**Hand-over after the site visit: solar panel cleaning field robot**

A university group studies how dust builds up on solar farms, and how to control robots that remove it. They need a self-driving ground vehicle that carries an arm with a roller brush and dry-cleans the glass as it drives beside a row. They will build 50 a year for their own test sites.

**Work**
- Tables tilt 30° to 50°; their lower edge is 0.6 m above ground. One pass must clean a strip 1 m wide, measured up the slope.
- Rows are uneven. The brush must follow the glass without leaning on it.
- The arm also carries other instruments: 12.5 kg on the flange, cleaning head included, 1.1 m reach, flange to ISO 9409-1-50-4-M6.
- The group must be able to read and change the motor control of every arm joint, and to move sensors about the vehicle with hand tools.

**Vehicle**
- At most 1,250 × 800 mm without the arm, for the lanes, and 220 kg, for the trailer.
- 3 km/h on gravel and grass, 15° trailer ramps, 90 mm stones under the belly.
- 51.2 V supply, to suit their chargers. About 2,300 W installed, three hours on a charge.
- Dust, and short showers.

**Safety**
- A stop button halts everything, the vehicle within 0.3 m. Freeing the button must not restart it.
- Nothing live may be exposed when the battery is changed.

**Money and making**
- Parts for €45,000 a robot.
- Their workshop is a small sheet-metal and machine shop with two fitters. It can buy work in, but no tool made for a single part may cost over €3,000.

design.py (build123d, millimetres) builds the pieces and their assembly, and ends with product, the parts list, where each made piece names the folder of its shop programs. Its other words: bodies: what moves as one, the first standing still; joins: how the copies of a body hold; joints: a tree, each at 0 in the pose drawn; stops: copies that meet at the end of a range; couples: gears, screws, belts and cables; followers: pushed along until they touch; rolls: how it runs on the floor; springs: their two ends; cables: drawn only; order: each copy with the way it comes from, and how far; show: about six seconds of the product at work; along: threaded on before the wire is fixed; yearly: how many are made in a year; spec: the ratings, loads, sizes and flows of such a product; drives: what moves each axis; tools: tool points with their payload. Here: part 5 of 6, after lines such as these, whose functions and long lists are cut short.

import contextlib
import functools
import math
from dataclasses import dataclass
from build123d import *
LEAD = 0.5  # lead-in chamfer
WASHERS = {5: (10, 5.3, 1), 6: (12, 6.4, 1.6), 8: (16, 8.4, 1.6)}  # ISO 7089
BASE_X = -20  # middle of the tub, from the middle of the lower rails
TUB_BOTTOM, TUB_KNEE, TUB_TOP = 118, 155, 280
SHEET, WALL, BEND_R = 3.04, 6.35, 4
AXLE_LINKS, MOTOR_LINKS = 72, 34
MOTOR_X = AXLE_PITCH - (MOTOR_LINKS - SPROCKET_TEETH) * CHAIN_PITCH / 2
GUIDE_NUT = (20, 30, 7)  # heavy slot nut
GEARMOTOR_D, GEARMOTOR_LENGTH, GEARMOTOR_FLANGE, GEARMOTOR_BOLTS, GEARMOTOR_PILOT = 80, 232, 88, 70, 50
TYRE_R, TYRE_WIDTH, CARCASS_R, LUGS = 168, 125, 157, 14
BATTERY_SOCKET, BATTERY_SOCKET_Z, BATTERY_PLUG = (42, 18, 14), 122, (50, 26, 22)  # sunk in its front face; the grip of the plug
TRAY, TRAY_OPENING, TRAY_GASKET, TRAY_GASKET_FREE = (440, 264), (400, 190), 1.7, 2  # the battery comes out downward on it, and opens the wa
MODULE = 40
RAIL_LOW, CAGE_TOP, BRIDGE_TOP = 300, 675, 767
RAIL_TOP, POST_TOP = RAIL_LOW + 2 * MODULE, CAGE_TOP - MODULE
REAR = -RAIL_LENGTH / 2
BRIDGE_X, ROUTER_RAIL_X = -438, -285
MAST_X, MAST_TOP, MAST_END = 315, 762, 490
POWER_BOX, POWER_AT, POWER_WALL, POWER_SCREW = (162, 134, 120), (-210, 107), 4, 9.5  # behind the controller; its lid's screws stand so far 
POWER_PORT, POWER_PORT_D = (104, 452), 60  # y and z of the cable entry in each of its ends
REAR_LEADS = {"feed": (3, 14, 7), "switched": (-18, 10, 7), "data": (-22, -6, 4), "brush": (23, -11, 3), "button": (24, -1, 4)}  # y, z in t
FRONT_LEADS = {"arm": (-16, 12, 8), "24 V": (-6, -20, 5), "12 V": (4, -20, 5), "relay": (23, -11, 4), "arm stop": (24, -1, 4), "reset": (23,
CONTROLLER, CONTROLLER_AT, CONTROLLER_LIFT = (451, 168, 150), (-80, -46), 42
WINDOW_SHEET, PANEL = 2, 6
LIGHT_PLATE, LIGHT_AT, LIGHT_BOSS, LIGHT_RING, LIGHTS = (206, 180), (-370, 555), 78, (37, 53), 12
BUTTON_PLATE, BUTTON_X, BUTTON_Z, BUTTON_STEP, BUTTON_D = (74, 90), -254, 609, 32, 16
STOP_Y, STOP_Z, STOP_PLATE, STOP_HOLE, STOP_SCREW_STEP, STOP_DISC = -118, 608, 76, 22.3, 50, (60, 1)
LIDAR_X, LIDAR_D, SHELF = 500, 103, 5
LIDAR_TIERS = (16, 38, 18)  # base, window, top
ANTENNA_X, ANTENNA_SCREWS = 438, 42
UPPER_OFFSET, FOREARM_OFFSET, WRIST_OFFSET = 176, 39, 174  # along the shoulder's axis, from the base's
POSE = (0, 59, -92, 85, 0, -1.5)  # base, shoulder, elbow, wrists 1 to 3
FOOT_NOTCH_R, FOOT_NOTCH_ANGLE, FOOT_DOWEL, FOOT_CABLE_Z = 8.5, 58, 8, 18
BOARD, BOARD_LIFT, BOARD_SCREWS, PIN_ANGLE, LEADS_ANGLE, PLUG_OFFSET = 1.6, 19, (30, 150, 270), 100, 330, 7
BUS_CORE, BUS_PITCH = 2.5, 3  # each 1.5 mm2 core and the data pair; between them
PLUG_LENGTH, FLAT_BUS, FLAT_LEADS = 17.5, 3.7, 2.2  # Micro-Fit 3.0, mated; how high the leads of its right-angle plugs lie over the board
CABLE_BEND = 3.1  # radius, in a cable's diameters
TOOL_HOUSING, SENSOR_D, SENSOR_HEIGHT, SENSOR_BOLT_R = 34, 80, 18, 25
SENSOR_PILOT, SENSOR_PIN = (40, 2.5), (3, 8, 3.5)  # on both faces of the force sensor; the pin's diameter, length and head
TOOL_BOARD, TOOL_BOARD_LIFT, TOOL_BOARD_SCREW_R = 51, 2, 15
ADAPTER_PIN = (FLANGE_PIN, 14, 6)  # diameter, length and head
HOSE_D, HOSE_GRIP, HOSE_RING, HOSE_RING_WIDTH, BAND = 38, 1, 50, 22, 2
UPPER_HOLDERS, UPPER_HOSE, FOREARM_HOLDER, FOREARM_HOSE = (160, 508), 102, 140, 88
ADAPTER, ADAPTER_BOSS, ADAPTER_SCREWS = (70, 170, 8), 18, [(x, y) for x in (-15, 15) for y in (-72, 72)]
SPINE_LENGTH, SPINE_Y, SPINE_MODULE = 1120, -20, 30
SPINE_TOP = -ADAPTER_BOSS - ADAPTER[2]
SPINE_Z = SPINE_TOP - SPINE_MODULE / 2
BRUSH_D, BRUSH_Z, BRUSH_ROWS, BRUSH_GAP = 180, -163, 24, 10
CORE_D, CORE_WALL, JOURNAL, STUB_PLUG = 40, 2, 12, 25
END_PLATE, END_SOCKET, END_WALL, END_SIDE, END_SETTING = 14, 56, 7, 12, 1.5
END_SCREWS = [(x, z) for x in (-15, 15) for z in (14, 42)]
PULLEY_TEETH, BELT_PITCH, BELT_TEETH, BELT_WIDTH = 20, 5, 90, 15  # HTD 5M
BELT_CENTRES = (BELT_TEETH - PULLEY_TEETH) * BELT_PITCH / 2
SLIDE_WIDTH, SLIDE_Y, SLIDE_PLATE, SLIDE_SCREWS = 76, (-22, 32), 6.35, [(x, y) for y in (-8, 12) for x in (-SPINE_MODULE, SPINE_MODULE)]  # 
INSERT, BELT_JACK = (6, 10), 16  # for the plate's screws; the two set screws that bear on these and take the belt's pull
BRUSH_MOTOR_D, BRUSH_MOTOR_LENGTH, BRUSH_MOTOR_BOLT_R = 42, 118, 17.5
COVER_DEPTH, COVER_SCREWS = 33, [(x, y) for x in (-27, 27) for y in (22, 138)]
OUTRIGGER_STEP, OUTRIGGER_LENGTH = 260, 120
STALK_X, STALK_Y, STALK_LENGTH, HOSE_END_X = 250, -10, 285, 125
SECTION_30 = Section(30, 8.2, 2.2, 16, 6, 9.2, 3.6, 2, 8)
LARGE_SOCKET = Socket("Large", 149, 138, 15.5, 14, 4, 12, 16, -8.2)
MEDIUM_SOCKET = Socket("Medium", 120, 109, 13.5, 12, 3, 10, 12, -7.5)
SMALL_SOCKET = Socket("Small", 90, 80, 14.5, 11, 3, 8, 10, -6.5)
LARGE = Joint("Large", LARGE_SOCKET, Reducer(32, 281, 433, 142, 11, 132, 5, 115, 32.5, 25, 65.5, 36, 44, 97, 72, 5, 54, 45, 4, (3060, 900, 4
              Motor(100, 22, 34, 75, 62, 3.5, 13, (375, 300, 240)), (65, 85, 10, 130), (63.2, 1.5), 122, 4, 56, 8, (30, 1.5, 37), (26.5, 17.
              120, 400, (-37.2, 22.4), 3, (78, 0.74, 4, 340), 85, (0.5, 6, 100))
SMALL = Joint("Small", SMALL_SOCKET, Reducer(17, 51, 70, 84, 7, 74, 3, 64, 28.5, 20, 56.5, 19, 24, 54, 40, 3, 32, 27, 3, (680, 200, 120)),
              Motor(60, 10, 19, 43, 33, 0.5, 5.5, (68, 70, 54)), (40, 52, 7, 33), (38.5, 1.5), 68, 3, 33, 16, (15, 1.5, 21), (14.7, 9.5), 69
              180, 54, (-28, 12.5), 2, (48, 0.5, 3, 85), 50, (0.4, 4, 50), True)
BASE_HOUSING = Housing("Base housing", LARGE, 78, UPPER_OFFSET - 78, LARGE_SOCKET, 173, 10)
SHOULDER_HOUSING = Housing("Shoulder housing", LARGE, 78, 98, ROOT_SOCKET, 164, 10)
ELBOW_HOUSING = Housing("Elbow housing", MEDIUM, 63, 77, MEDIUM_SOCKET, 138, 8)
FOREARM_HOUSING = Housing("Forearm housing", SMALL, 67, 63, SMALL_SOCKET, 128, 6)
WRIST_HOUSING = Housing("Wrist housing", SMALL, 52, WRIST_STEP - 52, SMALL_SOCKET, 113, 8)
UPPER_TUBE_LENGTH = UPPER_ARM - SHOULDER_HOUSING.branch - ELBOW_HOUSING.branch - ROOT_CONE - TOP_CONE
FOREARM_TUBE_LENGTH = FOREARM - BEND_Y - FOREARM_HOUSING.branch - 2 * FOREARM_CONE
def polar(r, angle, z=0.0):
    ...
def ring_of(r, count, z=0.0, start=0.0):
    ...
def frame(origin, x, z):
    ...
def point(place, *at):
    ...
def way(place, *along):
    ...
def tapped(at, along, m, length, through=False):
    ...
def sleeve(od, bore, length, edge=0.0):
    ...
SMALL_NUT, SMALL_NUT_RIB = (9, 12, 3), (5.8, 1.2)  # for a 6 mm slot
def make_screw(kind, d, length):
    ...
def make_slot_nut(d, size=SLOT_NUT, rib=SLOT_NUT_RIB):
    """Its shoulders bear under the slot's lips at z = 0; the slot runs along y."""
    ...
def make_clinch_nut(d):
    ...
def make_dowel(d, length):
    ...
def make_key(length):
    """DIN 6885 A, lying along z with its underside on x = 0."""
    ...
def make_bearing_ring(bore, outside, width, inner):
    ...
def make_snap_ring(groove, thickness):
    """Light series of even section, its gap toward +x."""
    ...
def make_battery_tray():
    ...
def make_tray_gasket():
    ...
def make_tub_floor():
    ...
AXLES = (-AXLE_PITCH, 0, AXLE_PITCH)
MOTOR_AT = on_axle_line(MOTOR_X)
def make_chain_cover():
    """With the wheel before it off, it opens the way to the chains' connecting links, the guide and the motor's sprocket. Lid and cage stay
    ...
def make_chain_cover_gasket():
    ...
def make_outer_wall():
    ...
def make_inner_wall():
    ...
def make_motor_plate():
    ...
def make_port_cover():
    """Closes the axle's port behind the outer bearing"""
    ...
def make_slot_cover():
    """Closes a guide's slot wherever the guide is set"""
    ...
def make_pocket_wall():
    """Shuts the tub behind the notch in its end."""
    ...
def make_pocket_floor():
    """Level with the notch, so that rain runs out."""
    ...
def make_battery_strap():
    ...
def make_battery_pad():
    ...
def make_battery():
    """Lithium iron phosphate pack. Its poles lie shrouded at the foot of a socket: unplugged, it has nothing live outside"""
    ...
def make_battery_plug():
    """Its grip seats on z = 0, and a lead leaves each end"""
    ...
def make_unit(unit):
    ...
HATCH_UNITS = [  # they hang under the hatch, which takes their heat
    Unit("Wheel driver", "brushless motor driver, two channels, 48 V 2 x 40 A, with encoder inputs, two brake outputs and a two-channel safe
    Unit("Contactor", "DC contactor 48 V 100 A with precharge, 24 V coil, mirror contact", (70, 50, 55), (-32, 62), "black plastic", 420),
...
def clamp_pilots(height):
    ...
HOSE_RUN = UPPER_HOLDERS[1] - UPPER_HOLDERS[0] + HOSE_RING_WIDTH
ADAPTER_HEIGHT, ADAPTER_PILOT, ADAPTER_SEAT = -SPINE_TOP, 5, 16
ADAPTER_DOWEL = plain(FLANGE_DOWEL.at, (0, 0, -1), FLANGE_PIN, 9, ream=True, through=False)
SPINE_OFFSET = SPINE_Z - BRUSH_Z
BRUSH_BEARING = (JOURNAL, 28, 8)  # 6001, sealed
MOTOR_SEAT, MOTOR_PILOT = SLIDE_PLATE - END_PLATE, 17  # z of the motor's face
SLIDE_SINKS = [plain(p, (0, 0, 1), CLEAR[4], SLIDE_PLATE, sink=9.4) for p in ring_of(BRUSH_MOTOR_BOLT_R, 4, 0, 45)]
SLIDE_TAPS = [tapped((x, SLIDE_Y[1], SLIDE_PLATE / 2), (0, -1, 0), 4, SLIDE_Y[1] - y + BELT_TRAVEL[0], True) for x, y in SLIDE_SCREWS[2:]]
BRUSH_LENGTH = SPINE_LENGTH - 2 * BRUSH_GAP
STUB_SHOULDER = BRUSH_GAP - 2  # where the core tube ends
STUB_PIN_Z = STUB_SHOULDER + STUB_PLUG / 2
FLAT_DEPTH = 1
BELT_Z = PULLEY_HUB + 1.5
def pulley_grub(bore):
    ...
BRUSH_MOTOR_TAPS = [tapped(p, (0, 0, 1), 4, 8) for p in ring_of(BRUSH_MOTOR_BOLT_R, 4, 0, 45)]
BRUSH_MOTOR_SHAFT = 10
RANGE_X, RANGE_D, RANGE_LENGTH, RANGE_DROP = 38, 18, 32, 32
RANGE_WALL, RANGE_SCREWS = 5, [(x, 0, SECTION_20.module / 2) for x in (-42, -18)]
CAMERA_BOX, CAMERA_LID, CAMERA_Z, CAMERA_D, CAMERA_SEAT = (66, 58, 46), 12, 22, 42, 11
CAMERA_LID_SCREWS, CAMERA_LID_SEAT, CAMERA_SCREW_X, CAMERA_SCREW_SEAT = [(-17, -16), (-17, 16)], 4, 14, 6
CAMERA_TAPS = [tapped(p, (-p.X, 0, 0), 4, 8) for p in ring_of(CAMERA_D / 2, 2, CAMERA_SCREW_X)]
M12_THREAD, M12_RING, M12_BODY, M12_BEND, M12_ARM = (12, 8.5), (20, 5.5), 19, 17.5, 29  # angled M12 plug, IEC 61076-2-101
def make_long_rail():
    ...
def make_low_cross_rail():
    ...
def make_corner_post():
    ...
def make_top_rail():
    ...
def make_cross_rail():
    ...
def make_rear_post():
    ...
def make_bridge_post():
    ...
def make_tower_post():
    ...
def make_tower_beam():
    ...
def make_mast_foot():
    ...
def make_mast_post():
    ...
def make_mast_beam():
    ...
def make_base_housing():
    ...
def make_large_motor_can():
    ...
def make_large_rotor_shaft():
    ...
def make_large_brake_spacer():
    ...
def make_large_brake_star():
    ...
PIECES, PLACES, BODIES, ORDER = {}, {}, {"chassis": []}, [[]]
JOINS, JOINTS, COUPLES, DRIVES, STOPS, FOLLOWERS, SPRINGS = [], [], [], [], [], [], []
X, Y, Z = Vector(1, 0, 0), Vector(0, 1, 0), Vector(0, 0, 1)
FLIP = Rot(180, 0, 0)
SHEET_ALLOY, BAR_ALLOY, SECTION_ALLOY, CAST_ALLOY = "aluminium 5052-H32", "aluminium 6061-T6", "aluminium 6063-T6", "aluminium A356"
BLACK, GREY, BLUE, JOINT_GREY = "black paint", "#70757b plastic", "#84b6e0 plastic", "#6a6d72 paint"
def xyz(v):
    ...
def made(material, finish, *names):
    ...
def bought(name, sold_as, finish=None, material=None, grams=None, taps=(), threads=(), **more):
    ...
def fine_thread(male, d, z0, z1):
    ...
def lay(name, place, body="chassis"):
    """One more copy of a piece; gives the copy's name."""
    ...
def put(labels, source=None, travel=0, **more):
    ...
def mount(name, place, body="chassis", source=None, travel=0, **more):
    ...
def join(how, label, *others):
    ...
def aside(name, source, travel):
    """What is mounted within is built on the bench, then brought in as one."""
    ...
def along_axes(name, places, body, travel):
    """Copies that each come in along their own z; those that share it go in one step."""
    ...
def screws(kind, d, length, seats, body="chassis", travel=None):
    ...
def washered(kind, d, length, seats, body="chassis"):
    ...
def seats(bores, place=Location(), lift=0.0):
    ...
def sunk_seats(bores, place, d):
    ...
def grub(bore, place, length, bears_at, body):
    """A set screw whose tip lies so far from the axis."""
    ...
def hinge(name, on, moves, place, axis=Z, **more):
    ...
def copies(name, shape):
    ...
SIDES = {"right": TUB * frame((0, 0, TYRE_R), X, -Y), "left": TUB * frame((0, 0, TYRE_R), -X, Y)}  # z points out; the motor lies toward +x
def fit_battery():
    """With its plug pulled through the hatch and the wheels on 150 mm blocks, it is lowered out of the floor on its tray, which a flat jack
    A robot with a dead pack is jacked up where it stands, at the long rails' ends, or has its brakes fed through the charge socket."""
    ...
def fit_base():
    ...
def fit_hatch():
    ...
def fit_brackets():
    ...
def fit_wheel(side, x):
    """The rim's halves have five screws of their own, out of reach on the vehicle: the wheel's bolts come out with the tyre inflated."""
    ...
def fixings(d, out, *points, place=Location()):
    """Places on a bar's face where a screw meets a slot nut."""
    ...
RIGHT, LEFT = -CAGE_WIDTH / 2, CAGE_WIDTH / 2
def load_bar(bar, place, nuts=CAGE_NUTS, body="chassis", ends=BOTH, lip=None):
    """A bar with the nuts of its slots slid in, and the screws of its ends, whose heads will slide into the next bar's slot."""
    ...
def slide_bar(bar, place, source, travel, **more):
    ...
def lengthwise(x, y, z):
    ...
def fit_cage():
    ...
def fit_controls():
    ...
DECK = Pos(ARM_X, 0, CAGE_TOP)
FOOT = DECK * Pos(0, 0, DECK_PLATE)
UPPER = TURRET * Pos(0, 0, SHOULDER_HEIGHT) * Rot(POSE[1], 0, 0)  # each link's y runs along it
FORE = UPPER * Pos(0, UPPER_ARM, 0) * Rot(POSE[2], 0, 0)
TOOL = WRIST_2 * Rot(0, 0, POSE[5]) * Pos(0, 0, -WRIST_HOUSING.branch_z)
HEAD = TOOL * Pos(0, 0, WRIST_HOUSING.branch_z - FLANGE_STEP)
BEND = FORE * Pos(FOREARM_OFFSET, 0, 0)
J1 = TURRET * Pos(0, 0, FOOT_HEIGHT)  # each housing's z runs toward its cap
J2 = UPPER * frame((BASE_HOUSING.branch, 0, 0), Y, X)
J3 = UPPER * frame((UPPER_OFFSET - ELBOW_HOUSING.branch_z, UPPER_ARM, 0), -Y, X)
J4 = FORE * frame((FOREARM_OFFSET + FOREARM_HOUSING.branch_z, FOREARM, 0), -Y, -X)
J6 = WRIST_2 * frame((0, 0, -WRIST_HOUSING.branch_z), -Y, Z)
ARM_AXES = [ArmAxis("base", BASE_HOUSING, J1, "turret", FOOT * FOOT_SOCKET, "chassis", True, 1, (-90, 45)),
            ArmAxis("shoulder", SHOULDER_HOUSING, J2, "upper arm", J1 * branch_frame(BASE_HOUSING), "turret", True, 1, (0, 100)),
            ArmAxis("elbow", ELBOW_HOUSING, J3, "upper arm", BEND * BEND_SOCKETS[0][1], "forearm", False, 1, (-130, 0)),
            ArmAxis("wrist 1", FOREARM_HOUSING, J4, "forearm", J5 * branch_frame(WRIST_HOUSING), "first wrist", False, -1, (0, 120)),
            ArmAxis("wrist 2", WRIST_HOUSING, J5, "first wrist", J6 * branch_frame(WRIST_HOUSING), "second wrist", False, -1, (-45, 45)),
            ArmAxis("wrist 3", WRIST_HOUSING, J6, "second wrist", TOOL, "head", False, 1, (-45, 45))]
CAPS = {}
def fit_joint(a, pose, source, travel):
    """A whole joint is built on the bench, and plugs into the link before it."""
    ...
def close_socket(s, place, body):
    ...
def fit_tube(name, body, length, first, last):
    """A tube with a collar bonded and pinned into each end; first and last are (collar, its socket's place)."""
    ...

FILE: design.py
def fit_tool():
    sensor, board, up = TOOL * Pos(0, 0, -TOOL_HOUSING), TOOL * Pos(0, 0, TOOL_BOARD_Z), way(TOOL)
    pin, proud = "Diamond pin {}x{}".format(*SENSOR_PIN), SENSOR_PIN[2]
    join("press", f"{SMALL.name} cable tube-{len(PLACES[SMALL.name + ' cable tube'])}", mount("Bus grommet", TOOL * Pos(0, 0, BUS_GRIP_Z), "head", -up, 25))
    with aside("tool end", -up, 25):
        join("press", mount("Tool housing", TOOL, "head"), mount(pin, TOOL * Pos(HOUSING_PIN.at - Z * proud), "head", -up, 10))
        along_axes("Tool socket", seats([TOOL_SOCKET], TOOL), "head", 10)
        along_axes("Tool socket cap", seats([TOOL_SOCKET], TOOL), "head", 10)
        mount("Force sensor", sensor, "head", -up, 10)
        screws("ISO4762", 4, 12, seats(SENSOR_SCREWS, TOOL), "head")
        along_axes("Tool board spacer", seats(TOOL_BOARD_TAPS, TOOL), "head", 30)
        mount("Tool board", board, "head", up, 30)
        screws("ISO7380", 3, 10, seats(TOOL_BOARD_TAPS, TOOL, TOOL_BOARD_LIFT + BOARD), "head")
        with aside("tool flange", -up, 10):
            flange = mount("Tool flange", HEAD, "head")
            join("press", flange, mount(pin, HEAD * Pos(FLANGE_BACK_PIN.at + Z * proud) * FLIP, "head", up, 10))
        screws("ISO4762", 4, 16, [HEAD * Pos(p + Z * FLANGE_SCREW_SEAT) * FLIP for p in FLANGE_SCREWS], "head")
    close_socket(SMALL_SOCKET, TOOL, "head")
    return flange

def fit_arm():
    deck = mount("Deck plate", DECK, source=Z, travel=10)
    screws("ISO10642", 8, 20, sunk_seats([h for h in DECK_HOLES if h.sink], DECK, 8))
    join("press", deck, *along_axes(f"Dowel {FOOT_DOWEL}x20", [DECK * Pos(p + Z * 2) for p in FOOT_DOWELS], "chassis", 15))
    join("press", mount("Arm foot", FOOT, source=Z, travel=15), *along_axes("Foot grommet", seats([FOOT_PORT], FOOT), "chassis", 25))
    screws("ISO4762", 8, 45, seats(FOOT_BOLT_HOLES, FOOT))
    base, shoulder, elbow, *wrists = ARM_AXES
    for a, pose in zip((base, shoulder), POSE):
        fit_joint(a, pose, way(a.socket), 25)
        close_socket(LARGE_SOCKET, a.socket, a.output)
    top, end = J3 * branch_frame(ELBOW_HOUSING), J4 * branch_frame(FOREARM_HOUSING)
    fit_tube("Upper arm tube", "upper arm", UPPER_TUBE_LENGTH, ("Root collar", J2 * branch_frame(SHOULDER_HOUSING)), ("Elbow collar", top))
    fit_joint(elbow, POSE[2], -way(top), 20)
    close_socket(MEDIUM_SOCKET, top, "upper arm")
    mount("Elbow bend", BEND, "forearm", -way(elbow.socket), 25)
    close_socket(MEDIUM_SOCKET, elbow.socket, "forearm")
    fit_tube("Forearm tube", "forearm", FOREARM_TUBE_LENGTH, ("Forearm collar", BEND * BEND_SOCKETS[1][1]), ("Forearm collar", end))
    for a, pose, socket in zip(wrists, POSE[3:], (end, wrists[0].socket, wrists[1].socket)):
        fit_joint(a, pose, -way(socket), 25)
        close_socket(SMALL_SOCKET, socket, a.link)
    return fit_tool()


# ---------------------------------------------------------------- head
made(BAR_ALLOY, "aluminium", "Flange adapter", "Core tube", "Motor slide")
made("stainless steel 303", "stainless steel", "Drive stub", "Idle stub")
made("PA12", GREY, "Drive housing", "Idle housing", "Belt cover", "Sensor housing", "Camera housing", "Camera lid")
BRUSH_MOTOR = "planetary gear motor 42 mm, brushless 24 V 100 W, 400 rpm, 2.4 N m, IP65"
bought("Brush", f"roller brush, soft nylon, {BRUSH_D} x {BRUSH_LENGTH}, bore {CORE_D}", "#0b5242 fabric", "nylon bristles", 1500)
bought("Brush motor", BRUSH_MOTOR, BLACK, "steel, copper", 720, BRUSH_MOTOR_TAPS)
bought("Brush motor shaft", BRUSH_MOTOR, "steel", "steel", 30)
bought("Brush bearing", "BEARING 6001")
bought("Insert M5", f"INSERT M5x{INSERT[1]}")
for name, size, kind in (("Motor", BRUSH_MOTOR_SHAFT, "flanged"), ("Brush", JOURNAL, "plain")):
    bought(f"{name} pulley", f"{kind} timing pulley with set screw, 5M, {PULLEY_TEETH} teeth, {BELT_WIDTH} wide, bore {size}", "aluminium", "aluminium", 35, [pulley_grub(size)])
bought("Belt", f"timing belt HTD 5M, {BELT_WIDTH} wide, endless, {BELT_TEETH * BELT_PITCH} long", "black rubber", "rubber", 25)
bought("Range sensor", "ultrasonic distance sensor M18 with moulded-in lead, 24 V 1 W, IP67", "black plastic", "PBT", 25)
bought("Head camera", "thermal camera with lens and M12 socket, powered over Ethernet, 3 W, IP67", "black plastic", "aluminium, optics", 110, CAMERA_TAPS, fine_thread(False, M12_THREAD[0], 0, M12_THREAD[1] + 1))
bought("Camera plug", "angled Ethernet plug M12, D-coded, IP67", "black plastic", "PA66, brass", 23, threads=fine_thread(True, M12_THREAD[0], 0, -M12_THREAD[1]))
bought("Slot nut M4", "T-slot nut for profile, slot 6, M4, slide-in, steel", "zinc steel", "steel", 2.5, [tapped((0, 0, SMALL_NUT_RIB[1]), -Z, 4, SMALL_NUT[2] + SMALL_NUT_RIB[1], True)])

DRIVE_END = HEAD * frame((0, SPINE_START, BRUSH_Z), -X, Y)
IDLE_END = HEAD * frame((0, SPINE_START + SPINE_LENGTH, BRUSH_Z), X, -Y)
END_CLAMP = HEAD * Pos(HOSE_END_X, STALK_Y, SPINE_TOP)
STALK_AT = HEAD * Pos(STALK_X, STALK_Y, SPINE_TOP - SPINE_MODULE)
CAMERA_AT = STALK_AT * Pos(0, 0, STALK_LENGTH)
SENSORS_AT = [HEAD * Pos(SPINE_MODULE + OUTRIGGER_LENGTH, y, SPINE_Z) for y in OUTRIGGERS]
ADAPTER_NUTS = fixings(6, Z, *[(x, y, SPINE_TOP) for x, y in ADAPTER_SCREWS], place=HEAD)
END_NUTS = [fixings(5, Y, *[(x, SPINE_OFFSET + SPINE_MODULE / 2, z) for x, z in END_SCREWS], place=end) for end in (DRIVE_END, IDLE_END)]
CLAMP_NUTS = fixings(5, Z, *ring_of(END_CLAMP_SCREWS / 2, 2), place=END_CLAMP)
RANGE_NUTS = [f for at in SENSORS_AT for f in fixings(4, Z, *RANGE_SCREWS, place=at)]
HEAD_NUTS = ADAPTER_NUTS + END_NUTS[0] + END_NUTS[1] + CLAMP_NUTS + RANGE_NUTS


def fit_sensors():
    forward, on_head = way(HEAD, Y), {"nuts": HEAD_NUTS, "body": "head"}
    slide_bar(CROSS_ARM, HEAD * lengthwise(SPINE_MODULE, STALK_Y, SPINE_Z), forward, SPINE_LENGTH / 2 + 20, **on_head)
    slide_bar(STALK, STALK_AT, way(HEAD), 35, ends=(), **on_head)
    mount("Camera housing", CAMERA_AT, "head", way(HEAD), 40)
    screws("ISO7380", 8, 20, [CAMERA_AT * Pos(0, 0, 5)], "head")
    camera, lid = CAMERA_AT * frame((CAMERA_SEAT, 0, CAMERA_Z), Y, X), CAMERA_AT * Pos(0, 0, CAMERA_BOX[2])
    mount("Head camera", camera, "head", way(camera), 30)
    screws("ISO7380", 4, 12, seats(CAMERA_TAPS, camera, CAMERA_SCREW_SEAT), "head")
    mount("Camera plug", camera * frame((0, 0, 0), Y, -Z), "head", path=[xyz(-way(camera) * (M12_THREAD[1] + 0.2)), xyz(way(HEAD) * 40)])
    mount("Camera lid", lid, "head", way(HEAD), 15)
    screws("TAPPING", 3.5, 13, [lid * Pos(x, y, CAMERA_LID_SEAT) for x, y in CAMERA_LID_SCREWS], "head")
    for y, at, source in zip(OUTRIGGERS, SENSORS_AT, (-forward, forward)):
        slide_bar(OUTRIGGER, HEAD * lengthwise(SPINE_MODULE, y, SPINE_Z), source, SPINE_LENGTH / 2 - OUTRIGGER_STEP + 20, ends=(0,), lip=SECTION_30.lip, **on_head)
        housing = mount("Sensor housing", at, "head", way(HEAD, X), 60)
        join("glue", housing, mount("Range sensor", at * Pos(RANGE_X, 0, -RANGE_DROP), "head", -way(HEAD), 35))
    screws("ISO7380", 4, 10, seats(RANGE_NUTS, lift=RANGE_WALL), "head")


def fit_end(name, end, nuts, inserts=()):
    """The stub is a sliding fit in its bearing: a worn roller pulls out by hand once pulley and idle housing are off."""
    with aside(name.lower(), -way(end), END_SOCKET + 20):
        housing = mount(name, end, "head")
        join("glue", housing, mount("Brush bearing", end * Pos(0, 0, -BRUSH_BEARING[2]), "head", way(end), 15))  # bedded in epoxy on a mandrel, which takes up the print's scatter
        join("press", housing, *along_axes("Insert M5", inserts, "head", 20))
    screws("ISO7380", 5, 12, seats(nuts, lift=END_WALL - 3), "head")


def fit_brush():
    inward, stubs = way(DRIVE_END), []
    case = DRIVE_END * Pos(0, BELT_CENTRES, MOTOR_SEAT)
    carrier, inserts = case * Pos(0, 0, -SLIDE_PLATE), [case * Pos(x, y, 0) * FLIP for x, y in SLIDE_SCREWS]
    fit_end("Drive housing", DRIVE_END, END_NUTS[0], inserts)
    with aside("roller", inward, 50):
        core = mount("Core tube", DRIVE_END * Pos(0, 0, STUB_SHOULDER), "brush")
        for name, end in (("Drive stub", DRIVE_END), ("Idle stub", IDLE_END)):
            stubs.append(mount(name, end, "brush", -way(end), STUB_PLUG + 5))
            join("press", stubs[-1], mount(f"Dowel 5x{CORE_D}", end * frame((-CORE_D / 2, 0, STUB_PIN_Z), Y, X), "brush", way(end, X), CORE_D + 5))
        join("glue", core, *stubs, mount("Brush", DRIVE_END * Pos(0, 0, BRUSH_GAP), "brush", inward, SPINE_LENGTH + 20))
    fit_end("Idle housing", IDLE_END, END_NUTS[1])
    with aside("brush motor", -inward, BRUSH_MOTOR_LENGTH + 15):
        motor = put([lay("Brush motor", case, "head"), lay("Brush motor shaft", case, "brush drive")])
        mount("Motor slide", carrier, "head", -inward, 40)
        screws("ISO10642", 4, 12, sunk_seats(SLIDE_SINKS, carrier, 4), "head")
    pulleys = []
    for name, y, bore, body in (("Brush pulley", 0, JOURNAL, "brush"), ("Motor pulley", BELT_CENTRES, BRUSH_MOTOR_SHAFT, "brush drive")):
        place = DRIVE_END * Pos(0, y, -END_PLATE - 1) * FLIP
        pulleys.append(mount(name, place, body, -inward, 30))
        grub(pulley_grub(bore), place, 6, bore / 2 - FLAT_DEPTH, body)
    belt = mount("Belt", DRIVE_END * Pos(0, 0, -END_PLATE - 1 - BELT_Z - BELT_WIDTH), "head", in_place="threaded")  # hooked over the motor's pulley, then slid onto the other with the motor slid in
    washered("ISO4762", 5, 16, [at * Pos(0, 0, SLIDE_PLATE) for at in inserts], "head")
    screws("ISO4026", 4, BELT_JACK, seats(SLIDE_TAPS, carrier, SLIDE_SCREWS[-1][1] + 2.5 + BELT_JACK - SLIDE_Y[1]), "head")
    mount("Belt cover", DRIVE_END * Pos(0, 0, -END_PLATE), "head", -inward, 35)
    screws("TAPPING", 3.5, 13, [DRIVE_END * Pos(x, y, -END_PLATE - 3) * FLIP for x, y in COVER_SCREWS], "head")
    hinge("brush drive", "head", "brush drive", case)
    hinge("brush", "head", "brush", DRIVE_END)
    COUPLES.append({"follows": "brush", "drive": "brush drive", "between": pulleys, "belt": belt})
    DRIVES.append({"joint": "brush drive", "by": motor, "rated": 2.4, "peak": 5, "speed": 2400})


def fit_head():
    down = -way(HEAD)
    with aside("adapter", down, 15):
        adapter = mount("Flange adapter", HEAD, "head")
        join("press", adapter, mount("Diamond pin {}x{}".format(*ADAPTER_PIN), HEAD * Pos(ADAPTER_DOWEL.at + Z * ADAPTER_PIN[2]) * FLIP, "head", -down, 12))
    screws("ISO4762", 6, 25, seats(FLANGE_TAPS, HEAD, ADAPTER_SEAT), "head")
    with aside("head", down, 20):
        load_bar(SPINE, HEAD * frame((0, SPINE_START, SPINE_Z), Z, Y), HEAD_NUTS, "head")
        fit_sensors()
        fit_brush()
    screws("ISO4762", 6, 16, seats(ADAPTER_NUTS, lift=ADAPTER[2]), "head")


# ---------------------------------------------------------------- hose
UPPER_RINGS = [UPPER * Pos(UPPER_OFFSET, y, 0) for y in UPPER_HOLDERS]
FOREARM_RING = FORE * Pos(FOREARM_OFFSET, FOREARM_HOLDER, 0)
POST_CLAMP, PAD_CLAMP = J1 * Pos(0, 0, BASE_HOUSING.top + POST_HEIGHT), J6 * Pos(0, 0, WRIST_HOUSING.top + PAD_HEIGHT) * Rot(0, 0, 90)


def fit_hose():
    holders = []
    for name, tube, at, body in (*[("Upper", "Upper arm", at, "upper arm") for at in UPPER_RINGS], ("Forearm", "Forearm", FOREARM_RING, "forearm")):
        holders.append(mount(f"{name} hose holder", at, body, way(at), 30))
        join("tie", mount(f"{tube} strap", at, body, in_place="wound"), holders[-1], f"{tube} tube-1")  # hook and loop
    hose = mount("Corrugated hose", UPPER_RINGS[0] * frame((0, -HOSE_RING_WIDTH / 2, UPPER_HOSE), X, Y), "upper arm", way(UPPER, Y), HOSE_RUN + 10)
    join("press", hose, *holders[:2])
    for name, clamp, height, axis in (("Hose post", POST_CLAMP, POST_HEIGHT, ARM_AXES[0]), ("Hose pad", PAD_CLAMP, PAD_HEIGHT, ARM_AXES[5])):
        join("glue", CAPS[axis.name], mount(name, clamp * Pos(0, 0, -height), axis.link, way(clamp), 10))
        mount("Hose clamp", clamp, axis.link, way(clamp), 10)
        screws("TAPPING", 3.5, 13, seats(clamp_pilots(0), clamp, CLAMP_FOOT), axis.link)
    mount("Hose end clamp", END_CLAMP, "head", way(HEAD), 10)
    screws("ISO7380", 5, 12, seats(CLAMP_NUTS, lift=CLAMP_FOOT), "head")


fit_base()
fit_battery()
fit_hatch()
fit_cage()
fit_brackets()
fit_controls()
for side in SIDES:
    for axle in AXLES:
        fit_wheel(side, axle)
TOOL_FLANGE = fit_arm()
fit_head()
fit_hose()


# ================================================================ electrics
# Rails
#   51.2 V, 80 A: battery (100 A, own protection) - plug - main fuse - isolator - fuse block. Its stud feeds the contactor and the wheel driver (2 x 27 A at most);
#       its fuses feed the arm controller (20 A) and the converters (15 and 5 A). The return runs from its bar by the wheel driver's minus to the battery.
#       The charge socket has the second fuse (20 A) of the main holder, so that the battery charges with the isolator off.
#   24 V, 15 A: computer, network switch, safety relay, lights, buttons, distance sensors and the brush driver.
#   12 V, 8 A: lidar and router. Antennas and the head's camera are powered by the network switch; the depth camera takes 5 V, 0.6 A from the computer.
#   Arm bus, 48 V, 15 A and RS-485: from the controller through the foot, then from board to board through the hollow joints, to the tool board.
#       All the way it is two loose cores of 1.5 mm2 (20 A) and a twisted pair, which wind round each other as a joint turns.
#   Tool, 24 V, 2.5 A: the tool board's converter feeds the force sensor and, through a 2 A fuse, the tool socket. The socket's data line is its own, behind a gateway.
# Drivers and inputs
#   Each joint's motor (three leads out of its can; 19, 13 and 7.5 A at peak torque), brake solenoid and two read heads: that joint's own board.
#   Wheel motors, their brakes and encoders: one channel each of the wheel driver, by a cable of 3 x 4 mm2 with the brake's pair, and an encoder cable; CAN from the computer.
#   Brush motor: brush driver (12 A), by the hose; its speed comes from the computer. Head camera and distance sensors: network switch and computer, by the hose.
#   Lidar: its interface box, then the network switch. Arm controller, antennas and router: network switch. Start button and lights: computer.
#   Stop button: two channels into the safety relay. Its instant contacts open the arm controller's and the wheel driver's two-channel stop inputs and the brush driver's enable, each by a lead of its own.
#       The wheel driver then ignores CAN and brakes at 2.5 m/s2 (38 N m a side): from full speed it stands after 0.44 s and 0.24 m. The delayed contacts drop the contactor at 0.5 s, without load.
#   Reset button: the relay's monitored reset, in series with the contactor's mirror contact, whose pair runs in the coil's cable. Freeing the stop button restarts nothing.
#   All brakes close without power. A turning joint's motor then feeds its own board, which brakes it and holds the pin down until it is under 150 rpm.
WORLD, FOOT_SHEATH = Location(), 45  # the arm cable's sheath ends inside the foot, so far from its axis


def cable(d, finish, *legs):
    """Straight runs with bends of three diameters' radius. Each leg is (body, frame, corner, corner, ...)."""
    corners = [(body, point(place, *at)) for body, place, *points in legs for at in points]
    runs = [b - a for (_, a), (_, b) in zip(corners, corners[1:])]
    through = [(*corners[0], runs[0])]
    for (body, at), before, after in zip(corners[1:], runs, runs[1:]):
        back = CABLE_BEND * d * math.tan(math.radians(before.get_angle(after)) / 2)
        through += [(body, at - before.normalized() * back, before), (body, at + after.normalized() * back, after)]
    through.append((*corners[-1], runs[-1]))
    through = [p for p, last in zip(through, [None] + through) if not last or (p[1] - last[1]).length > 1]
    return {"d": d, "finish": finish, "through": [[body, xyz(at), xyz(along.normalized())] for body, at, along in through]}


def lead(d, colour, *corners):
    return cable(d, f"{colour} plastic", ("chassis", WORLD, *corners))


def loop(d, start, end, *legs, finish="#15171b rubber"):
    """Hangs in a free curve from one clamp to the next; start and end are (body, frame whose y is the way of the hose)."""
    points = [(start[0], start[1].position), *[(body, point(place, *at)) for body, place, *points in legs for at in points], (end[0], end[1].position)]
    ways = [way(start[1], Y), *[((c - b).normalized() + (b - a).normalized()).normalized() for (_, a), (_, b), (_, c) in zip(points, points[1:], points[2:])], way(end[1], Y)]
    return {"d": d, "finish": finish, "through": [[body, xyz(at), xyz(along)] for (body, at), along in zip(points, ways)]}


def over_board(a, plug, far):
    """From one of the board's plugs, over and down again at x = far."""
    j = a.housing.joint
    (x, y, _), top = board_plugs(j)[plug], j.seat + j.board_z + BOARD
    if j.flat_plugs:
        return a.link, a.place, (x, y, top + FLAT_BUS), (far, 0, top + FLAT_BUS)
    high = top + PLUG_LENGTH + CABLE_BEND * BUS_CORE
    return a.link, a.place, (x, y, top), (x, y, high), (far, 0, high)


def by_tube(a):
    return [over_board(a, 0, 0), (a.output, a.socket, (0, 0, a.housing.joint.tube_z + 10))]


def by_branch(a):
    j = a.housing.joint
    gap = j.plugs[1] + PLUG_LENGTH + CABLE_BEND * BUS_CORE if j.flat_plugs else j.board / 2 + BUS_CORE
    return [(*over_board(a, 1, gap), (gap, 0, a.housing.branch_z))]


def backward(legs):
    return [(body, place, *points[::-1]) for body, place, *points in legs[::-1]]


def bus(*legs, data_end=()):
    """Plus, data pair and return, side by side along the y of each leg's frame."""
    sides = [1]
    for (_, before, *_), (_, after, *_) in zip(legs, legs[1:]):
        sides.append(sides[-1] * (1 if way(before, Y).dot(way(after, Y)) > -0.01 else -1))
    strands = [[(body, place * Pos(0, k * side * BUS_PITCH, 0), *points) for (body, place, *points), side in zip(legs, sides)] for k in (-1, 0, 1)]
    strands[1][-1] = data_end or strands[1][-1]
    return [cable(BUS_CORE, f"{colour} plastic", *strand) for colour, strand in zip(("red", "grey", "black"), strands)]


def motor_leads(a):
    """Each leaves the can's rear by its own bush, climbs past the board's edge and runs in line into its pin of the plug."""
    j, leads = a.housing.joint, []
    d, rear, top, plug = j.lead, j.seat + j.rear, j.seat + j.board_z + BOARD, board_plugs(j)[2]
    for k, angle in zip((-1, 0, 1), lead_angles(j)):
        if j.flat_plugs:
            pin, high = plug + Y * k * BUS_PITCH, top + FLAT_LEADS
            out, end = Vector(math.sqrt((j.d / 2 - j.wall - d) ** 2 - pin.Y ** 2), pin.Y), []
        else:
            pin, high = plug + polar(k * BUS_PITCH, LEADS_ANGLE + 90), top + PLUG_LENGTH + CABLE_BEND * d
            out, end = polar(plug.length + 2 * CABLE_BEND * d, angle), [pin + Z * top]
        bush = [polar(j.pin_r, angle, z) for z in (j.seat + j.floor_z - 2, rear + 1.6 * d)]
        leads.append(cable(d, "orange plastic", (a.link, a.place, *bush, out + Z * (top - 7), out + Z * high, pin + Z * high, *end)))
    return leads


def arm_cables():
    base, shoulder, elbow, first, second, third = ARM_AXES
    port, pads = ("chassis", FOOT * Rot(0, 0, 90), (0, 0, FOOT_CABLE_Z), (-FOOT_SHEATH, 0, FOOT_CABLE_Z)), TOOL_BOARD_Z + BOARD
    return [*bus(*by_tube(base), port),
            *bus(*by_branch(base), *backward(by_tube(shoulder)[:1])),
            *bus(*by_branch(shoulder), *backward(by_branch(elbow))),
            *bus(*by_tube(elbow), ("forearm", BEND * Rot(90, 0, 0), (25, 0, 0), (0, 0, -25)), *backward(by_branch(first))),
            *bus(*by_tube(first)[:1], *backward(by_branch(second))),
            *bus(*by_tube(second)[:1], *backward(by_branch(third))),
            *bus(*by_tube(third), ("head", TOOL, (0, 0, pads)), data_end=("head", TOOL, (TOOL_DATA_X, 0, pads))),
            cable(2, "grey plastic", ("head", TOOL, (SENSOR_LEAD_X, 0, TOOL_BOARD_Z), (SENSOR_LEAD_X, 0, -TOOL_HOUSING - SPIGOT - LEAD))),
            cable(3, "grey plastic", ("head", TOOL, (0, TOOL_PLUG_Y, pads + 1.5), (0, SMALL_SOCKET.d / 2 - 8, TOOL_SOCKET.at.Z))),
            *[each for a in ARM_AXES for each in motor_leads(a)]]


def hose_cables():
    ring, back, half = Pos(0, 0, CLAMP_HEIGHT), Rot(0, 0, 180), HOSE_RING_WIDTH / 2
    post, pad, end = POST_CLAMP * ring, PAD_CLAMP * ring, END_CLAMP * ring
    forearm = FOREARM_RING * Pos(0, 0, FOREARM_HOSE)
    coil = [(232 + 2 * k, -20 + 105 * math.sin(k * math.pi / 3), 495 + 105 * math.cos(k * math.pi / 3)) for k in range(17)]
    return [loop(HOSE_D, ("turret", post * Pos(0, half, 0) * back), ("upper arm", UPPER_RINGS[0] * Pos(0, -half, UPPER_HOSE)),
                 ("turret", WORLD, (-10, -14, 1029), (-4, -66, 1006), (32, -106, 946), (92, -100, 915)), ("upper arm", WORLD, (150, -70, 955))),
            cable(14, "black rubber", ("upper arm", UPPER_RINGS[0], (0, -half, UPPER_HOSE)), ("upper arm", UPPER_RINGS[1], (0, half, UPPER_HOSE))),
            loop(HOSE_D, ("upper arm", UPPER_RINGS[1] * Pos(0, half, UPPER_HOSE)), ("forearm", forearm),
                 ("upper arm", WORLD, (132, 216, 1410), (62, 236, 1415)), ("forearm", WORLD, (4, 268, 1412), (-26, 325, 1413), (-20, 388, 1418), (12, 444, 1411))),
            loop(HOSE_D, ("forearm", forearm), ("second wrist", pad),
                 ("forearm", WORLD, (42, 515, 1366), (88, 532, 1298), (102, 524, 1194), (102, 542, 1107), (108, 600, 1056)), ("second wrist", WORLD, (141, 660, 1060), (160, 716, 1112), (164, 752, 1186))),
            loop(HOSE_D, ("second wrist", pad), ("head", end * Pos(0, -half, 0) * back), ("head", HEAD, (10, 58, 215), (48, 110, 197), (98, 135, 153), (135, 128, 93), (140, 89, 37), (128, 37, 9))),  # slack for the last wrist's turn, in which it bends on 95 mm at least
            loop(14, ("turret", post * Pos(0, half, 0)), ("chassis", frame((-340, 130, RAIL_TOP + SHEET + 40), X, Y)),
                 ("turret", WORLD, (-10, 140, 1022)), ("chassis", WORLD, (-30, 232, 946), (-52, 232, 820), (-42, 196, 738), (20, 152, 712), (120, 112, 748), (200, 90, 756), (240, 110, 680),
                                                      (215, 128, 580), (120, 130, 550), (-240, 130, 545), (-325, 130, 500))),
            cable(10, "black rubber", ("chassis", FOOT, (0, -FOOT_SHEATH, FOOT_CABLE_Z), (0, -135, FOOT_CABLE_Z), (60, -180, FOOT_CABLE_Z)), ("chassis", WORLD, (101, -186, 700))),
            cable(22, "nickel", ("chassis", WORLD, (101, -186, 700), (232, -168, 686))),  # the arm cable's plug and socket
            loop(10, ("chassis", frame((232, -168, 686), -Y, Z)), ("chassis", frame((CONTROLLER_AT[0] + CONTROLLER[0] / 2, -100, 440), Y, Z)),
                 ("chassis", WORLD, (262, -140, 668), (245, -85, 622), *coil, (250, -135, 490), (200, -105, 444)), finish="black rubber")]

def vehicle_cables():
    a, b, c, d, e, f = [(FLOOR_PORT[0] + x, FLOOR_PORT[1] + y) for x, y, _ in HARNESS.values()]
    entry = {name: (POWER_PORT[0] + y, POWER_PORT[1] + z) for name, (y, z, _) in (REAR_LEADS | FRONT_LEADS).items()}
    plug, motor, fuses = TUB_BOTTOM - TRAY_GASKET + BATTERY_SOCKET_Z, TYRE_R + MOTOR_AT.Y, RAIL_TOP + 2 * SHEET + BOX_UNITS[0].size[2]

    def by(name, *xs):
        """Straight through one of the power box's cable entries."""
        return [(x, *entry[name]) for x in xs]

    return [lead(8, "red", (181, 25, plug), (181, 42, plug), (203, 72, 250), (203, 106, 268), (230, 106, 268)),  # battery to main fuse
            lead(8, "black", (181, -25, plug), (181, -38, plug), (194, -64, 256), (217, -64, 256)),  # battery to the wheel driver's minus
            lead(4, "red", (340, 73, 272), (340, 106, 272), (320, 106, 272)),  # charge socket
            lead(4, "black", (340, 51, 272), (340, 30, 272)),
            lead(7, "red", (305, a[1], 253), (305, a[1], 231), (-160, a[1], 233), (a[0], a[1] - 4, 233), (*a, 266), *by("feed", a[0], -360), (-440, 140, 460), (-535, 140, 440), (-535, 81, 440), (-512, 81, 490), (-512, 81, 548), (-520, 71, 578)),  # to the isolator
            lead(7, "red", (-520, 59, 578), (-512, 49, 548), (-512, 49, 485), (-535, 30, 450), (-520, -25, 440), (-470, -25, 600), (-316, 86, 600), *by("switched", -316, -279), (-240, 66, entry["switched"][1]), (-240, 66, fuses)),  # on to the fuse block
            lead(7, "red", (-218, 59, fuses), (-218, 59, 475), (*b, 475), (*b, 243), (250, b[1], 243), (250, 87, 243)),  # on to the contactor
            lead(7, "red", (260, 37, 262), (260, 30, 262)),  # on to the wheel driver
            lead(7, "black", (217, 15, 270), (190, 15, 270), (190, c[1], 256), (*c, 256), (*c, 455), (-200, 56, 455), (-200, 56, fuses)),  # return
            *[lead(d, "black", (330, y, 247), (330, y, motor), (BASE_X + MOTOR_X + GEARMOTOR_D / 2, y, motor)) for d, y in ((12, 10), (5, -70))],  # wheel motors and their encoders
            *[lead(d, "black", (217, y, z), (BASE_X - MOTOR_X + x, y, z), (BASE_X - MOTOR_X + x, y, motor + GEARMOTOR_D / 2)) for d, x, y, z in ((12, 0, -99, 256), (5, 0, -99, 272))],
            lead(4, "grey", (-322, 55, entry["data"][1]), (-307, 55, entry["data"][1]), *by("data", -307, -250), (*d, entry["data"][1]), (*d, 267), (-165, 84, 276), (182, 84, 276), (182, 0, 276), (217, 0, 276)),  # CAN
            lead(4, "blue", (e[0], 124.5, 490), (*e, 490), (*e, 266), (-180, e[1], 266), (210, e[1], 274), (210, 62, 274), (225, 62, 274)),  # the contactor's coil and mirror contact
            lead(4, "yellow", (-196, 124.5, 415), (*f, 415), (*f, 269), (-199, 120, 269), (198, 120, 279), (198, 7, 279), (217, 7, 279)),  # the relay's instant contacts to the wheel driver's stop input
            lead(8, "black", (-185, 66, fuses), (-185, 66, entry["arm"][1]), *by("arm", -142, -100), (-100, 38, entry["arm"][1])),  # fuse block to arm controller
            lead(5, "red", (-172, 76.5, 425), *by("24 V", -172, -90)),  # and to the converters
            lead(5, "red", (-182, 76.5, 425), *by("12 V", -182, -110), (-110, 160, 410), (95, 160, 410), (95, 140, 410)),
            lead(5, "red", (-70, 105, 453), (-70, 105, 520), (-280, 70, 520), (-322, 70, 520)),  # 24 V to the computer
            lead(5, "red", (-70, 140, 396), (-70, 180, 396), (-340, 180, 396), (-340, 158, 396)),  # the brush driver
            lead(4, "red", *by("relay", -90, -160)),  # and the relay
            lead(5, "red", (-386, -60, 480), (-403, -60, 480)),  # power and network between computer and switch
            lead(3, "blue", *by("brush", -260, -310), (-310, entry["brush"][0], 423)),  # the brush driver's enable
            lead(3, "grey", (-370, 102, 405), (-370, 80, 405)),  # and its speed
            lead(4, "grey", (-428, -100, 509), (-428, -100, 590), (-280, -100, 590), (-280, -100, 575)),  # switch to arm controller
            lead(4, "grey", (-340, 130, 440), (-428, 110, 440), (-428, -10, 440)),  # from the hose's cable: head camera
            lead(3, "grey", (-340, 130, 450), (-340, 80, 450)),  # and distance sensors
            lead(4, "red", (110, 115, 443), (110, 115, 520), (335, 110, 520), (335, 26, 520)),  # 12 V to the lidar
            lead(4, "red", (REAR - PANEL - STOP_DISC[1] + 42, STOP_Y, STOP_Z), (-400, STOP_Y, STOP_Z), (-306, 70, 602), *by("button", -306, -260)),  # stop button to relay
            lead(4, "red", *by("arm stop", -160, -112), (-100, 128, 470), (175, 128, 470), (175, -152, 410), (-10, -152, 410), (-10, -158, 480), (-10, -140, 480)),  # relay to arm controller
            lead(3, "blue", (BUTTON_X - 16, RIGHT - PANEL + 28, BUTTON_Z), (BUTTON_X - 16, -145, BUTTON_Z), (-340, -100, BUTTON_Z), (-340, -100, 573)),
            lead(3, "blue", (BUTTON_X + 16, RIGHT - PANEL + 28, BUTTON_Z), (BUTTON_X + 16, -135, BUTTON_Z), (-116, 110, 602), *by("reset", -116, -160)),  # reset
            lead(3, "red", (LIGHT_AT[0], RIGHT - PANEL, LIGHT_AT[1] - sum(LIGHT_RING) / 4), (LIGHT_AT[0], -120, LIGHT_AT[1] - sum(LIGHT_RING) / 4)),
            lead(6, "black", (LIDAR_X - LIDAR_D / 2, 0, 616), (395, 0, 616), (395, 40, 616), (395, 40, 530), (363, 20, 530)),
            lead(6, "grey", (317, 0, 530), (300, 0, 530), (300, 145, 595), (-428, 145, 595), (-428, -30, 560), (-428, -30, 509)),
            lead(5, "black", (MAST_END + CRADLE - USB_GRIP[2], USB_X, MAST_TOP - MODULE / 2), (370, USB_X, MAST_TOP - MODULE / 2), (230, 30, 620), (-350, 30, 620), (-350, 30, 573)),
            lead(4, "black", (ANTENNA_X, -34, 782), (ANTENNA_X, -55, 782), (350, -30, 700), (230, -30, 626), (-412, -40, 626), (-412, -50, 509)),
            lead(4, "black", (BRIDGE_X - 34, 0, 787), (BRIDGE_X - 55, 0, 787), (BRIDGE_X - 45, -30, 721), (BRIDGE_X - 6, -60, 721), (BRIDGE_X - 6, -148, 721),
                 (BRIDGE_X - 6, -148, 580), (BRIDGE_X - 6, -100, 545), (BRIDGE_X - 6, -100, 509)),  # the rear antenna, down past the router to a powered port of the switch
            lead(6, "grey", (-420, -95, CAGE_TOP), (-420, -95, 509)),
            lead(5, "black", (70, 105, 443), (70, 105, 612), (-360, 10, 612), (-360, 10, CAGE_TOP))]


def head_cables():
    """From the hose's end they are tied along cross arm, spine, outriggers and stalk."""
    x, y, z = HOSE_END_X, STALK_Y - HOSE_RING_WIDTH / 2, SPINE_TOP + CLAMP_HEIGHT
    motor, camera = BRUSH_Z + BELT_CENTRES, SPINE_TOP - SPINE_MODULE + STALK_LENGTH + CAMERA_Z
    side, sensor, stalk = ADAPTER[0] / 2 + 3, SPINE_MODULE + OUTRIGGER_LENGTH + RANGE_X, STALK_X + CAMERA_SEAT - M12_BEND
    runs = [[(x - 8, y, z + 6), (x - 8, y - 22, z + 6), (side + 20, y - 26, SPINE_TOP + 6), (side, y - 26 + s * 45, SPINE_TOP + 2), (side, at - s * 16, SPINE_TOP), (side + 22, at, SPINE_TOP - 2),
             (sensor - 98, at, SPINE_TOP + 2), (sensor, at, SPINE_TOP + 13), (sensor, at, SPINE_Z - 8)] for s, at in zip((-1, 1), OUTRIGGERS)]
    return [cable(6, "black rubber", ("head", HEAD, (x, y, z - 6), (x, y - 25, z - 6), (48, -100, SPINE_TOP + 4), (22, -135, SPINE_TOP + 4), (22, SPINE_START + 190, SPINE_TOP + 4),
                                      (0, SPINE_START + 150, motor), (0, SPINE_START + MOTOR_SEAT + BRUSH_MOTOR_LENGTH, motor))),
            cable(4, "black rubber", ("head", HEAD, (x + 8, y, z + 6), (x + 8, y - 16, z + 6), (x + 50, y - 7, SPINE_TOP + 4), (stalk, y - 7, SPINE_TOP + 4), (stalk, y - 7, camera - 85), (stalk, y - 23, camera - 55),
                                      (stalk, y - 23, camera + 52), (stalk, STALK_Y, camera + 52), (stalk, STALK_Y, camera + M12_ARM))),
            *[cable(3, "black rubber", ("head", HEAD, *run)) for run in runs]]


CABLES = arm_cables() + hose_cables() + vehicle_cables() + head_cables()

if __name__ == "__main__":
    assembly = Compound(children=[
        *copies("Tub floor", make_tub_floor()),  # Tub floor
        *copies("Inner wall", make_inner_wall()),  # Inner wall
        *copies("Outer wall", make_outer_wall()),  # Outer wall
        *copies("Clinch nut M8", make_clinch_nut(8)),  # Clinch nut M8
        *copies("Clinch nut M12", make_clinch_nut(12)),  # Clinch nut M12
        *copies("Clinch nut M5", make_clinch_nut(5)),  # Clinch nut M5
        *copies("Axle bearing housing", make_flange_unit_housing()),  # Axle bearing housing
        *copies("Axle bearing ring", make_flange_unit_ring()),  # Axle bearing ring
        *copies("Bolt M12x35", make_screw("ISO4017", 12, 35)),  # Bolt M12x35
        *copies("Axle", make_axle()),  # Axle
        *copies("Key 50", make_key(50)),  # Key 50
        *copies("Sprocket", make_sprocket()),  # Sprocket
        *copies("Set screw M6x6", make_screw("ISO4026", 6, 6)),  # Set screw M6x6
        *copies("Port cover", make_port_cover()),  # Port cover
        *copies("Wheel motor", make_gearmotor_case()),  # Wheel motor
        *copies("Wheel motor shaft", make_gearmotor_shaft()),  # Wheel motor shaft
        *copies("Key 25", make_key(25)),  # Key 25
        *copies("Motor plate", make_motor_plate()),  # Motor plate
        *copies("Cap screw M8x20", make_screw("ISO4762", 8, 20)),  # Cap screw M8x20
        *copies("Washer M8", sleeve(*WASHERS[8])),  # Washer M8
        *copies("Bolt M8x25", make_screw("ISO4017", 8, 25)),  # Bolt M8x25
        *copies("Set screw M6x16", make_screw("ISO4026", 6, 16)),  # Set screw M6x16
        *copies("Motor chain", make_chain(MOTOR_LINKS)),  # Motor chain
        *copies("Axle chain", make_chain(AXLE_LINKS)),  # Axle chain
        *copies("Guide sleeve", make_guide_sleeve()),  # Guide sleeve
        *copies("Chain guide", make_chain_guide()),  # Chain guide
        *copies("Guide nut", make_slot_nut(8, GUIDE_NUT)),  # Guide nut
        *copies("Slot cover", make_slot_cover()),  # Slot cover
        *copies("Bolt M8x90", make_screw("ISO4017", 8, 90)),  # Bolt M8x90
        *copies("Chain cover", make_chain_cover()),  # Chain cover
        *copies("Chain cover gasket", make_chain_cover_gasket()),  # Chain cover gasket
        *copies("Button screw M4x12", make_screw("ISO7380", 4, 12)),  # Button screw M4x12
        *copies("Pocket wall", make_pocket_wall()),  # Pocket wall
        *copies("Pocket floor", make_pocket_floor()),  # Pocket floor
        *copies("Button screw M5x8", make_screw("ISO7380", 5, 8)),  # Button screw M5x8
        *copies("Tub lid", make_tub_lid()),  # Tub lid
        *copies("Clinch nut M4", make_clinch_nut(4)),  # Clinch nut M4
        *copies("Lid gasket", make_lid_gasket()),  # Lid gasket
        *copies("Hatch gasket", make_hatch_gasket()),  # Hatch gasket
        *copies("Cable entry", make_cable_entry(LID_PORT_D, SHEET, HARNESS)),  # Cable entry
        *copies("Button screw M3x12", make_screw("ISO7380", 3, 12)),  # Button screw M3x12
        *copies("Hatch", make_hatch()),  # Hatch
        *copies("Breather", make_breather()),  # Breather
        *copies("Charge socket", make_charge_socket()),  # Charge socket
        *copies("Panel nut M22", make_panel_nut(22)),  # Panel nut M22
        *copies("Wheel driver", make_unit(HATCH_UNITS[0])),  # Wheel driver
        *copies("Contactor", make_unit(HATCH_UNITS[1])),  # Contactor
        *copies("Main fuse", make_unit(HATCH_UNITS[2])),  # Main fuse
        *copies("Button screw M4x10", make_screw("ISO7380", 4, 10)),  # Button screw M4x10
        *copies("Battery tray", make_battery_tray()),  # Battery tray
        *copies("Tray gasket", make_tray_gasket()),  # Tray gasket
        *copies("Battery", make_battery()),  # Battery
        *copies("Battery plug", make_battery_plug()),  # Battery plug
        *copies("Battery strap", make_battery_strap()),  # Battery strap
        *copies("Clinch nut M6", make_clinch_nut(6)),  # Clinch nut M6
        *copies("Battery pad", make_battery_pad()),  # Battery pad
        *copies("Button screw M6x10", make_screw("ISO7380", 6, 10)),  # Button screw M6x10
        *copies("Button screw M5x12", make_screw("ISO7380", 5, 12)),  # Button screw M5x12
        *copies("Long rail", make_long_rail()),  # Long rail
        *copies("Slot nut M8", make_slot_nut(8)),  # Slot nut M8
        *copies("Slot nut M5", make_slot_nut(5)),  # Slot nut M5
        *copies("Low cross rail", make_low_cross_rail()),  # Low cross rail
        *copies("Button screw M8x20", make_screw("ISO7380", 8, 20)),  # Button screw M8x20
        *copies("Slot nut M6", make_slot_nut(6)),  # Slot nut M6
        *copies("Corner post", make_corner_post()),  # Corner post
        *copies("Equipment floor", make_equipment_floor()),  # Equipment floor
        *copies("Power box", make_power_box()),  # Power box
        *copies("Rear cable entry", make_cable_entry(POWER_PORT_D, POWER_WALL, REAR_LEADS)),  # Rear cable entry
        *copies("Front cable entry", make_cable_entry(POWER_PORT_D, POWER_WALL, FRONT_LEADS)),  # Front cable entry
        *copies("Power box lid", make_power_box_lid()),  # Power box lid
        *copies("Power box gasket", make_power_box_gasket()),  # Power box gasket
        *copies("Network switch", make_unit(FLOOR_UNITS[0])),  # Network switch
        *copies("Switch terminal", make_terminal_block(SWITCH_TERMINAL[2])),  # Switch terminal
        *copies("Navigation computer", make_unit(FLOOR_UNITS[1])),  # Navigation computer
        *copies("Fuse block", make_unit(BOX_UNITS[0])),  # Fuse block
        *copies("Converter 24 V", make_unit(FLOOR_UNITS[2])),  # Converter 24 V
        *copies("Converter 12 V", make_unit(FLOOR_UNITS[3])),  # Converter 12 V
        *copies("Safety relay", make_unit(BOX_UNITS[1])),  # Safety relay
        *copies("Brush driver", make_unit(FLOOR_UNITS[4])),  # Brush driver
        *copies("Bow handle", make_bow_handle()),  # Bow handle
        *copies("Controller spacer", sleeve(12, 5.3, CONTROLLER_LIFT)),  # Controller spacer
        *copies("Arm controller", make_controller()),  # Arm controller
        *copies("Terminals safety", make_terminal_block(TERMINALS[0][2])),  # Terminals safety
        *copies("Terminals signal", make_terminal_block(TERMINALS[1][2])),  # Terminals signal
        *copies("Terminals analogue", make_terminal_block(TERMINALS[2][2])),  # Terminals analogue
        *copies("Cap screw M5x55", make_screw("ISO4762", 5, 55)),  # Cap screw M5x55
        *copies("Top rail", make_top_rail()),  # Top rail
        *copies("Cross rail", make_cross_rail()),  # Cross rail
        *copies("Rear post", make_rear_post()),  # Rear post
        *copies("Gusset", make_gusset()),  # Gusset
        *copies("Cap screw M6x16", make_screw("ISO4762", 6, 16)),  # Cap screw M6x16
        *copies("Bridge post", make_bridge_post()),  # Bridge post
        *copies("Router", make_router()),  # Router
        *copies("Tower post", make_tower_post()),  # Tower post
        *copies("Tower beam", make_tower_beam()),  # Tower beam
        *copies("Mast foot", make_mast_foot()),  # Mast foot
        *copies("Mast post", make_mast_post()),  # Mast post
        *copies("Mast beam", make_mast_beam()),  # Mast beam
        *copies("Hold-down bracket", make_hold_down_bracket()),  # Hold-down bracket
        *copies("Sunk screw M8x20", make_screw("ISO10642", 8, 20)),  # Sunk screw M8x20
        *copies("Sunk screw M8x16", make_screw("ISO10642", 8, 16)),  # Sunk screw M8x16
        *copies("Light plate", make_light_plate()),  # Light plate
        *copies("Light ring", sleeve(LIGHT_RING[1], LIGHT_RING[0], BOARD)),  # Light ring
        *copies("Lights", make_lights()),  # Lights
        *copies("Button plate", make_button_plate()),  # Button plate
        *copies("Start button", make_push_button()),  # Start button
        *copies("Start lens", make_button_lens()),  # Start lens
        *copies("Panel nut M16", make_panel_nut(16)),  # Panel nut M16
        *copies("Reset button", make_push_button()),  # Reset button
        *copies("Reset lens", make_button_lens()),  # Reset lens
        *copies("Stop plate", make_stop_plate()),  # Stop plate
        *copies("Stop disc", sleeve(STOP_DISC[0], STOP_HOLE, STOP_DISC[1])),  # Stop disc
        *copies("Stop switch", make_switch_body(22, 42, 30, 12, 16.2)),  # Stop switch
        *copies("Stop head", make_mushroom_head()),  # Stop head
        *copies("Isolator box", make_isolator_box()),  # Isolator box
        *copies("Isolator grommet", make_isolator_grommet()),  # Isolator grommet
        *copies("Isolator lid", make_isolator_lid()),  # Isolator lid
        *copies("Isolator gasket", make_isolator_gasket()),  # Isolator gasket
        *copies("Isolator switch", make_switch_body(22, 28, 40, 4, 16.2)),  # Isolator switch
        *copies("Isolator knob", make_isolator_knob()),  # Isolator knob
        *copies("Bridge clip", make_bridge_clip()),  # Bridge clip
        *copies("Lidar shelf", make_lidar_shelf()),  # Lidar shelf
        *copies("Lidar base", make_lidar_base()),  # Lidar base
        *copies("Lidar window", sleeve(LIDAR_D - 3, 0, LIDAR_TIERS[1])),  # Lidar window
        *copies("Lidar top", sleeve(LIDAR_D, 0, LIDAR_TIERS[2], 1.5)),  # Lidar top
        *copies("Button screw M6x12", make_screw("ISO7380", 6, 12)),  # Button screw M6x12
        *copies("Button screw M5x16", make_screw("ISO7380", 5, 16)),  # Button screw M5x16
        *copies("Camera cradle", make_camera_cradle()),  # Camera cradle
        *copies("Depth camera", make_depth_camera()),  # Depth camera
        *copies("USB plug", make_usb_plug()),  # USB plug
        *copies("Cap screw M4x16", make_screw("ISO4762", 4, 16)),  # Cap screw M4x16
        *copies("Satellite antenna", make_antenna()),  # Satellite antenna
        *copies("Button screw M5x14", make_screw("ISO7380", 5, 14)),  # Button screw M5x14
        *copies("Lidar interface", make_interface_box()),  # Lidar interface
        *copies("Right window", make_right_window()),  # Right window
        *copies("Left window", make_left_window()),  # Left window
        *copies("Key 40", make_key(40)),  # Key 40
        *copies("Wheel hub", make_wheel_hub()),  # Wheel hub
        *copies("Hub flange", make_hub_flange()),  # Hub flange
        *copies("Hub washer", make_hub_washer()),  # Hub washer
        *copies("Rim half", make_rim_half()),  # Rim half
        *copies("Tyre", make_tyre()),  # Tyre
        *copies("Rim plate", make_rim_plate()),  # Rim plate
        *copies("Tyre valve", make_tyre_valve()),  # Tyre valve
        *copies("Washer M6", sleeve(*WASHERS[6])),  # Washer M6
        *copies("Bolt M8x16", make_screw("ISO4017", 8, 16)),  # Bolt M8x16
        *copies("Deck plate", make_deck_plate()),  # Deck plate
        *copies("Dowel 8x20", make_dowel(8, 20)),  # Dowel 8x20
        *copies("Arm foot", make_arm_foot()),  # Arm foot
        *copies("Foot grommet", make_foot_grommet()),  # Foot grommet
        *copies("Cap screw M8x45", make_screw("ISO4762", 8, 45)),  # Cap screw M8x45
        *copies("Base housing", make_base_housing()),  # Base housing
        *copies("Large motor can", make_large_motor_can()),  # Large motor can
        *copies("Large bearing wave washer", make_bearing_washer(LARGE)),  # Large bearing wave washer
        *copies("Lead bush", make_lead_bush()),  # Lead bush
        *copies("Large bearing outer", make_bearing_ring(*LARGE.bearing[:3], False)),  # Large bearing outer
        *copies("Large bearing inner", make_bearing_ring(*LARGE.bearing[:3], True)),  # Large bearing inner
        *copies("Large stator", make_stator(LARGE.motor)),  # Large stator
        *copies("Large winding", make_end_winding(LARGE.motor)),  # Large winding
        *copies("Large reducer case", make_reducer_case(LARGE)),  # Large reducer case
        *copies("Large reducer output", make_reducer_output(LARGE)),  # Large reducer output
        *copies("Large reducer input", make_reducer_input(LARGE)),  # Large reducer input
        *copies("Large rotor shaft", make_large_rotor_shaft()),  # Large rotor shaft
        *copies("Large rotor", make_rotor(LARGE.motor)),  # Large rotor
        *copies("Large tube bearing", make_tube_bearing(LARGE)),  # Large tube bearing
        *copies("Cap screw M4x12", make_screw("ISO4762", 4, 12)),  # Cap screw M4x12
        *copies("Brake spring", make_brake_spring()),  # Brake spring
        *copies("Brake pin", make_brake_pin()),  # Brake pin
        *copies("Large brake spacer", make_large_brake_spacer()),  # Large brake spacer
        *copies("Large brake star", make_large_brake_star()),  # Large brake star
        *copies("Large wave spring", make_wave_spring(LARGE)),  # Large wave spring
        *copies("Large shim ring", make_shim_ring(LARGE)),  # Large shim ring
        *copies("Large snap ring", make_snap_ring(*LARGE.snap_ring)),  # Large snap ring
        *copies("Large motor encoder ring", make_encoder_ring(*encoder_rings(LARGE)[0])),  # Large motor encoder ring
        *copies("Cap screw M5x25", make_screw("ISO4762", 5, 25)),  # Cap screw M5x25
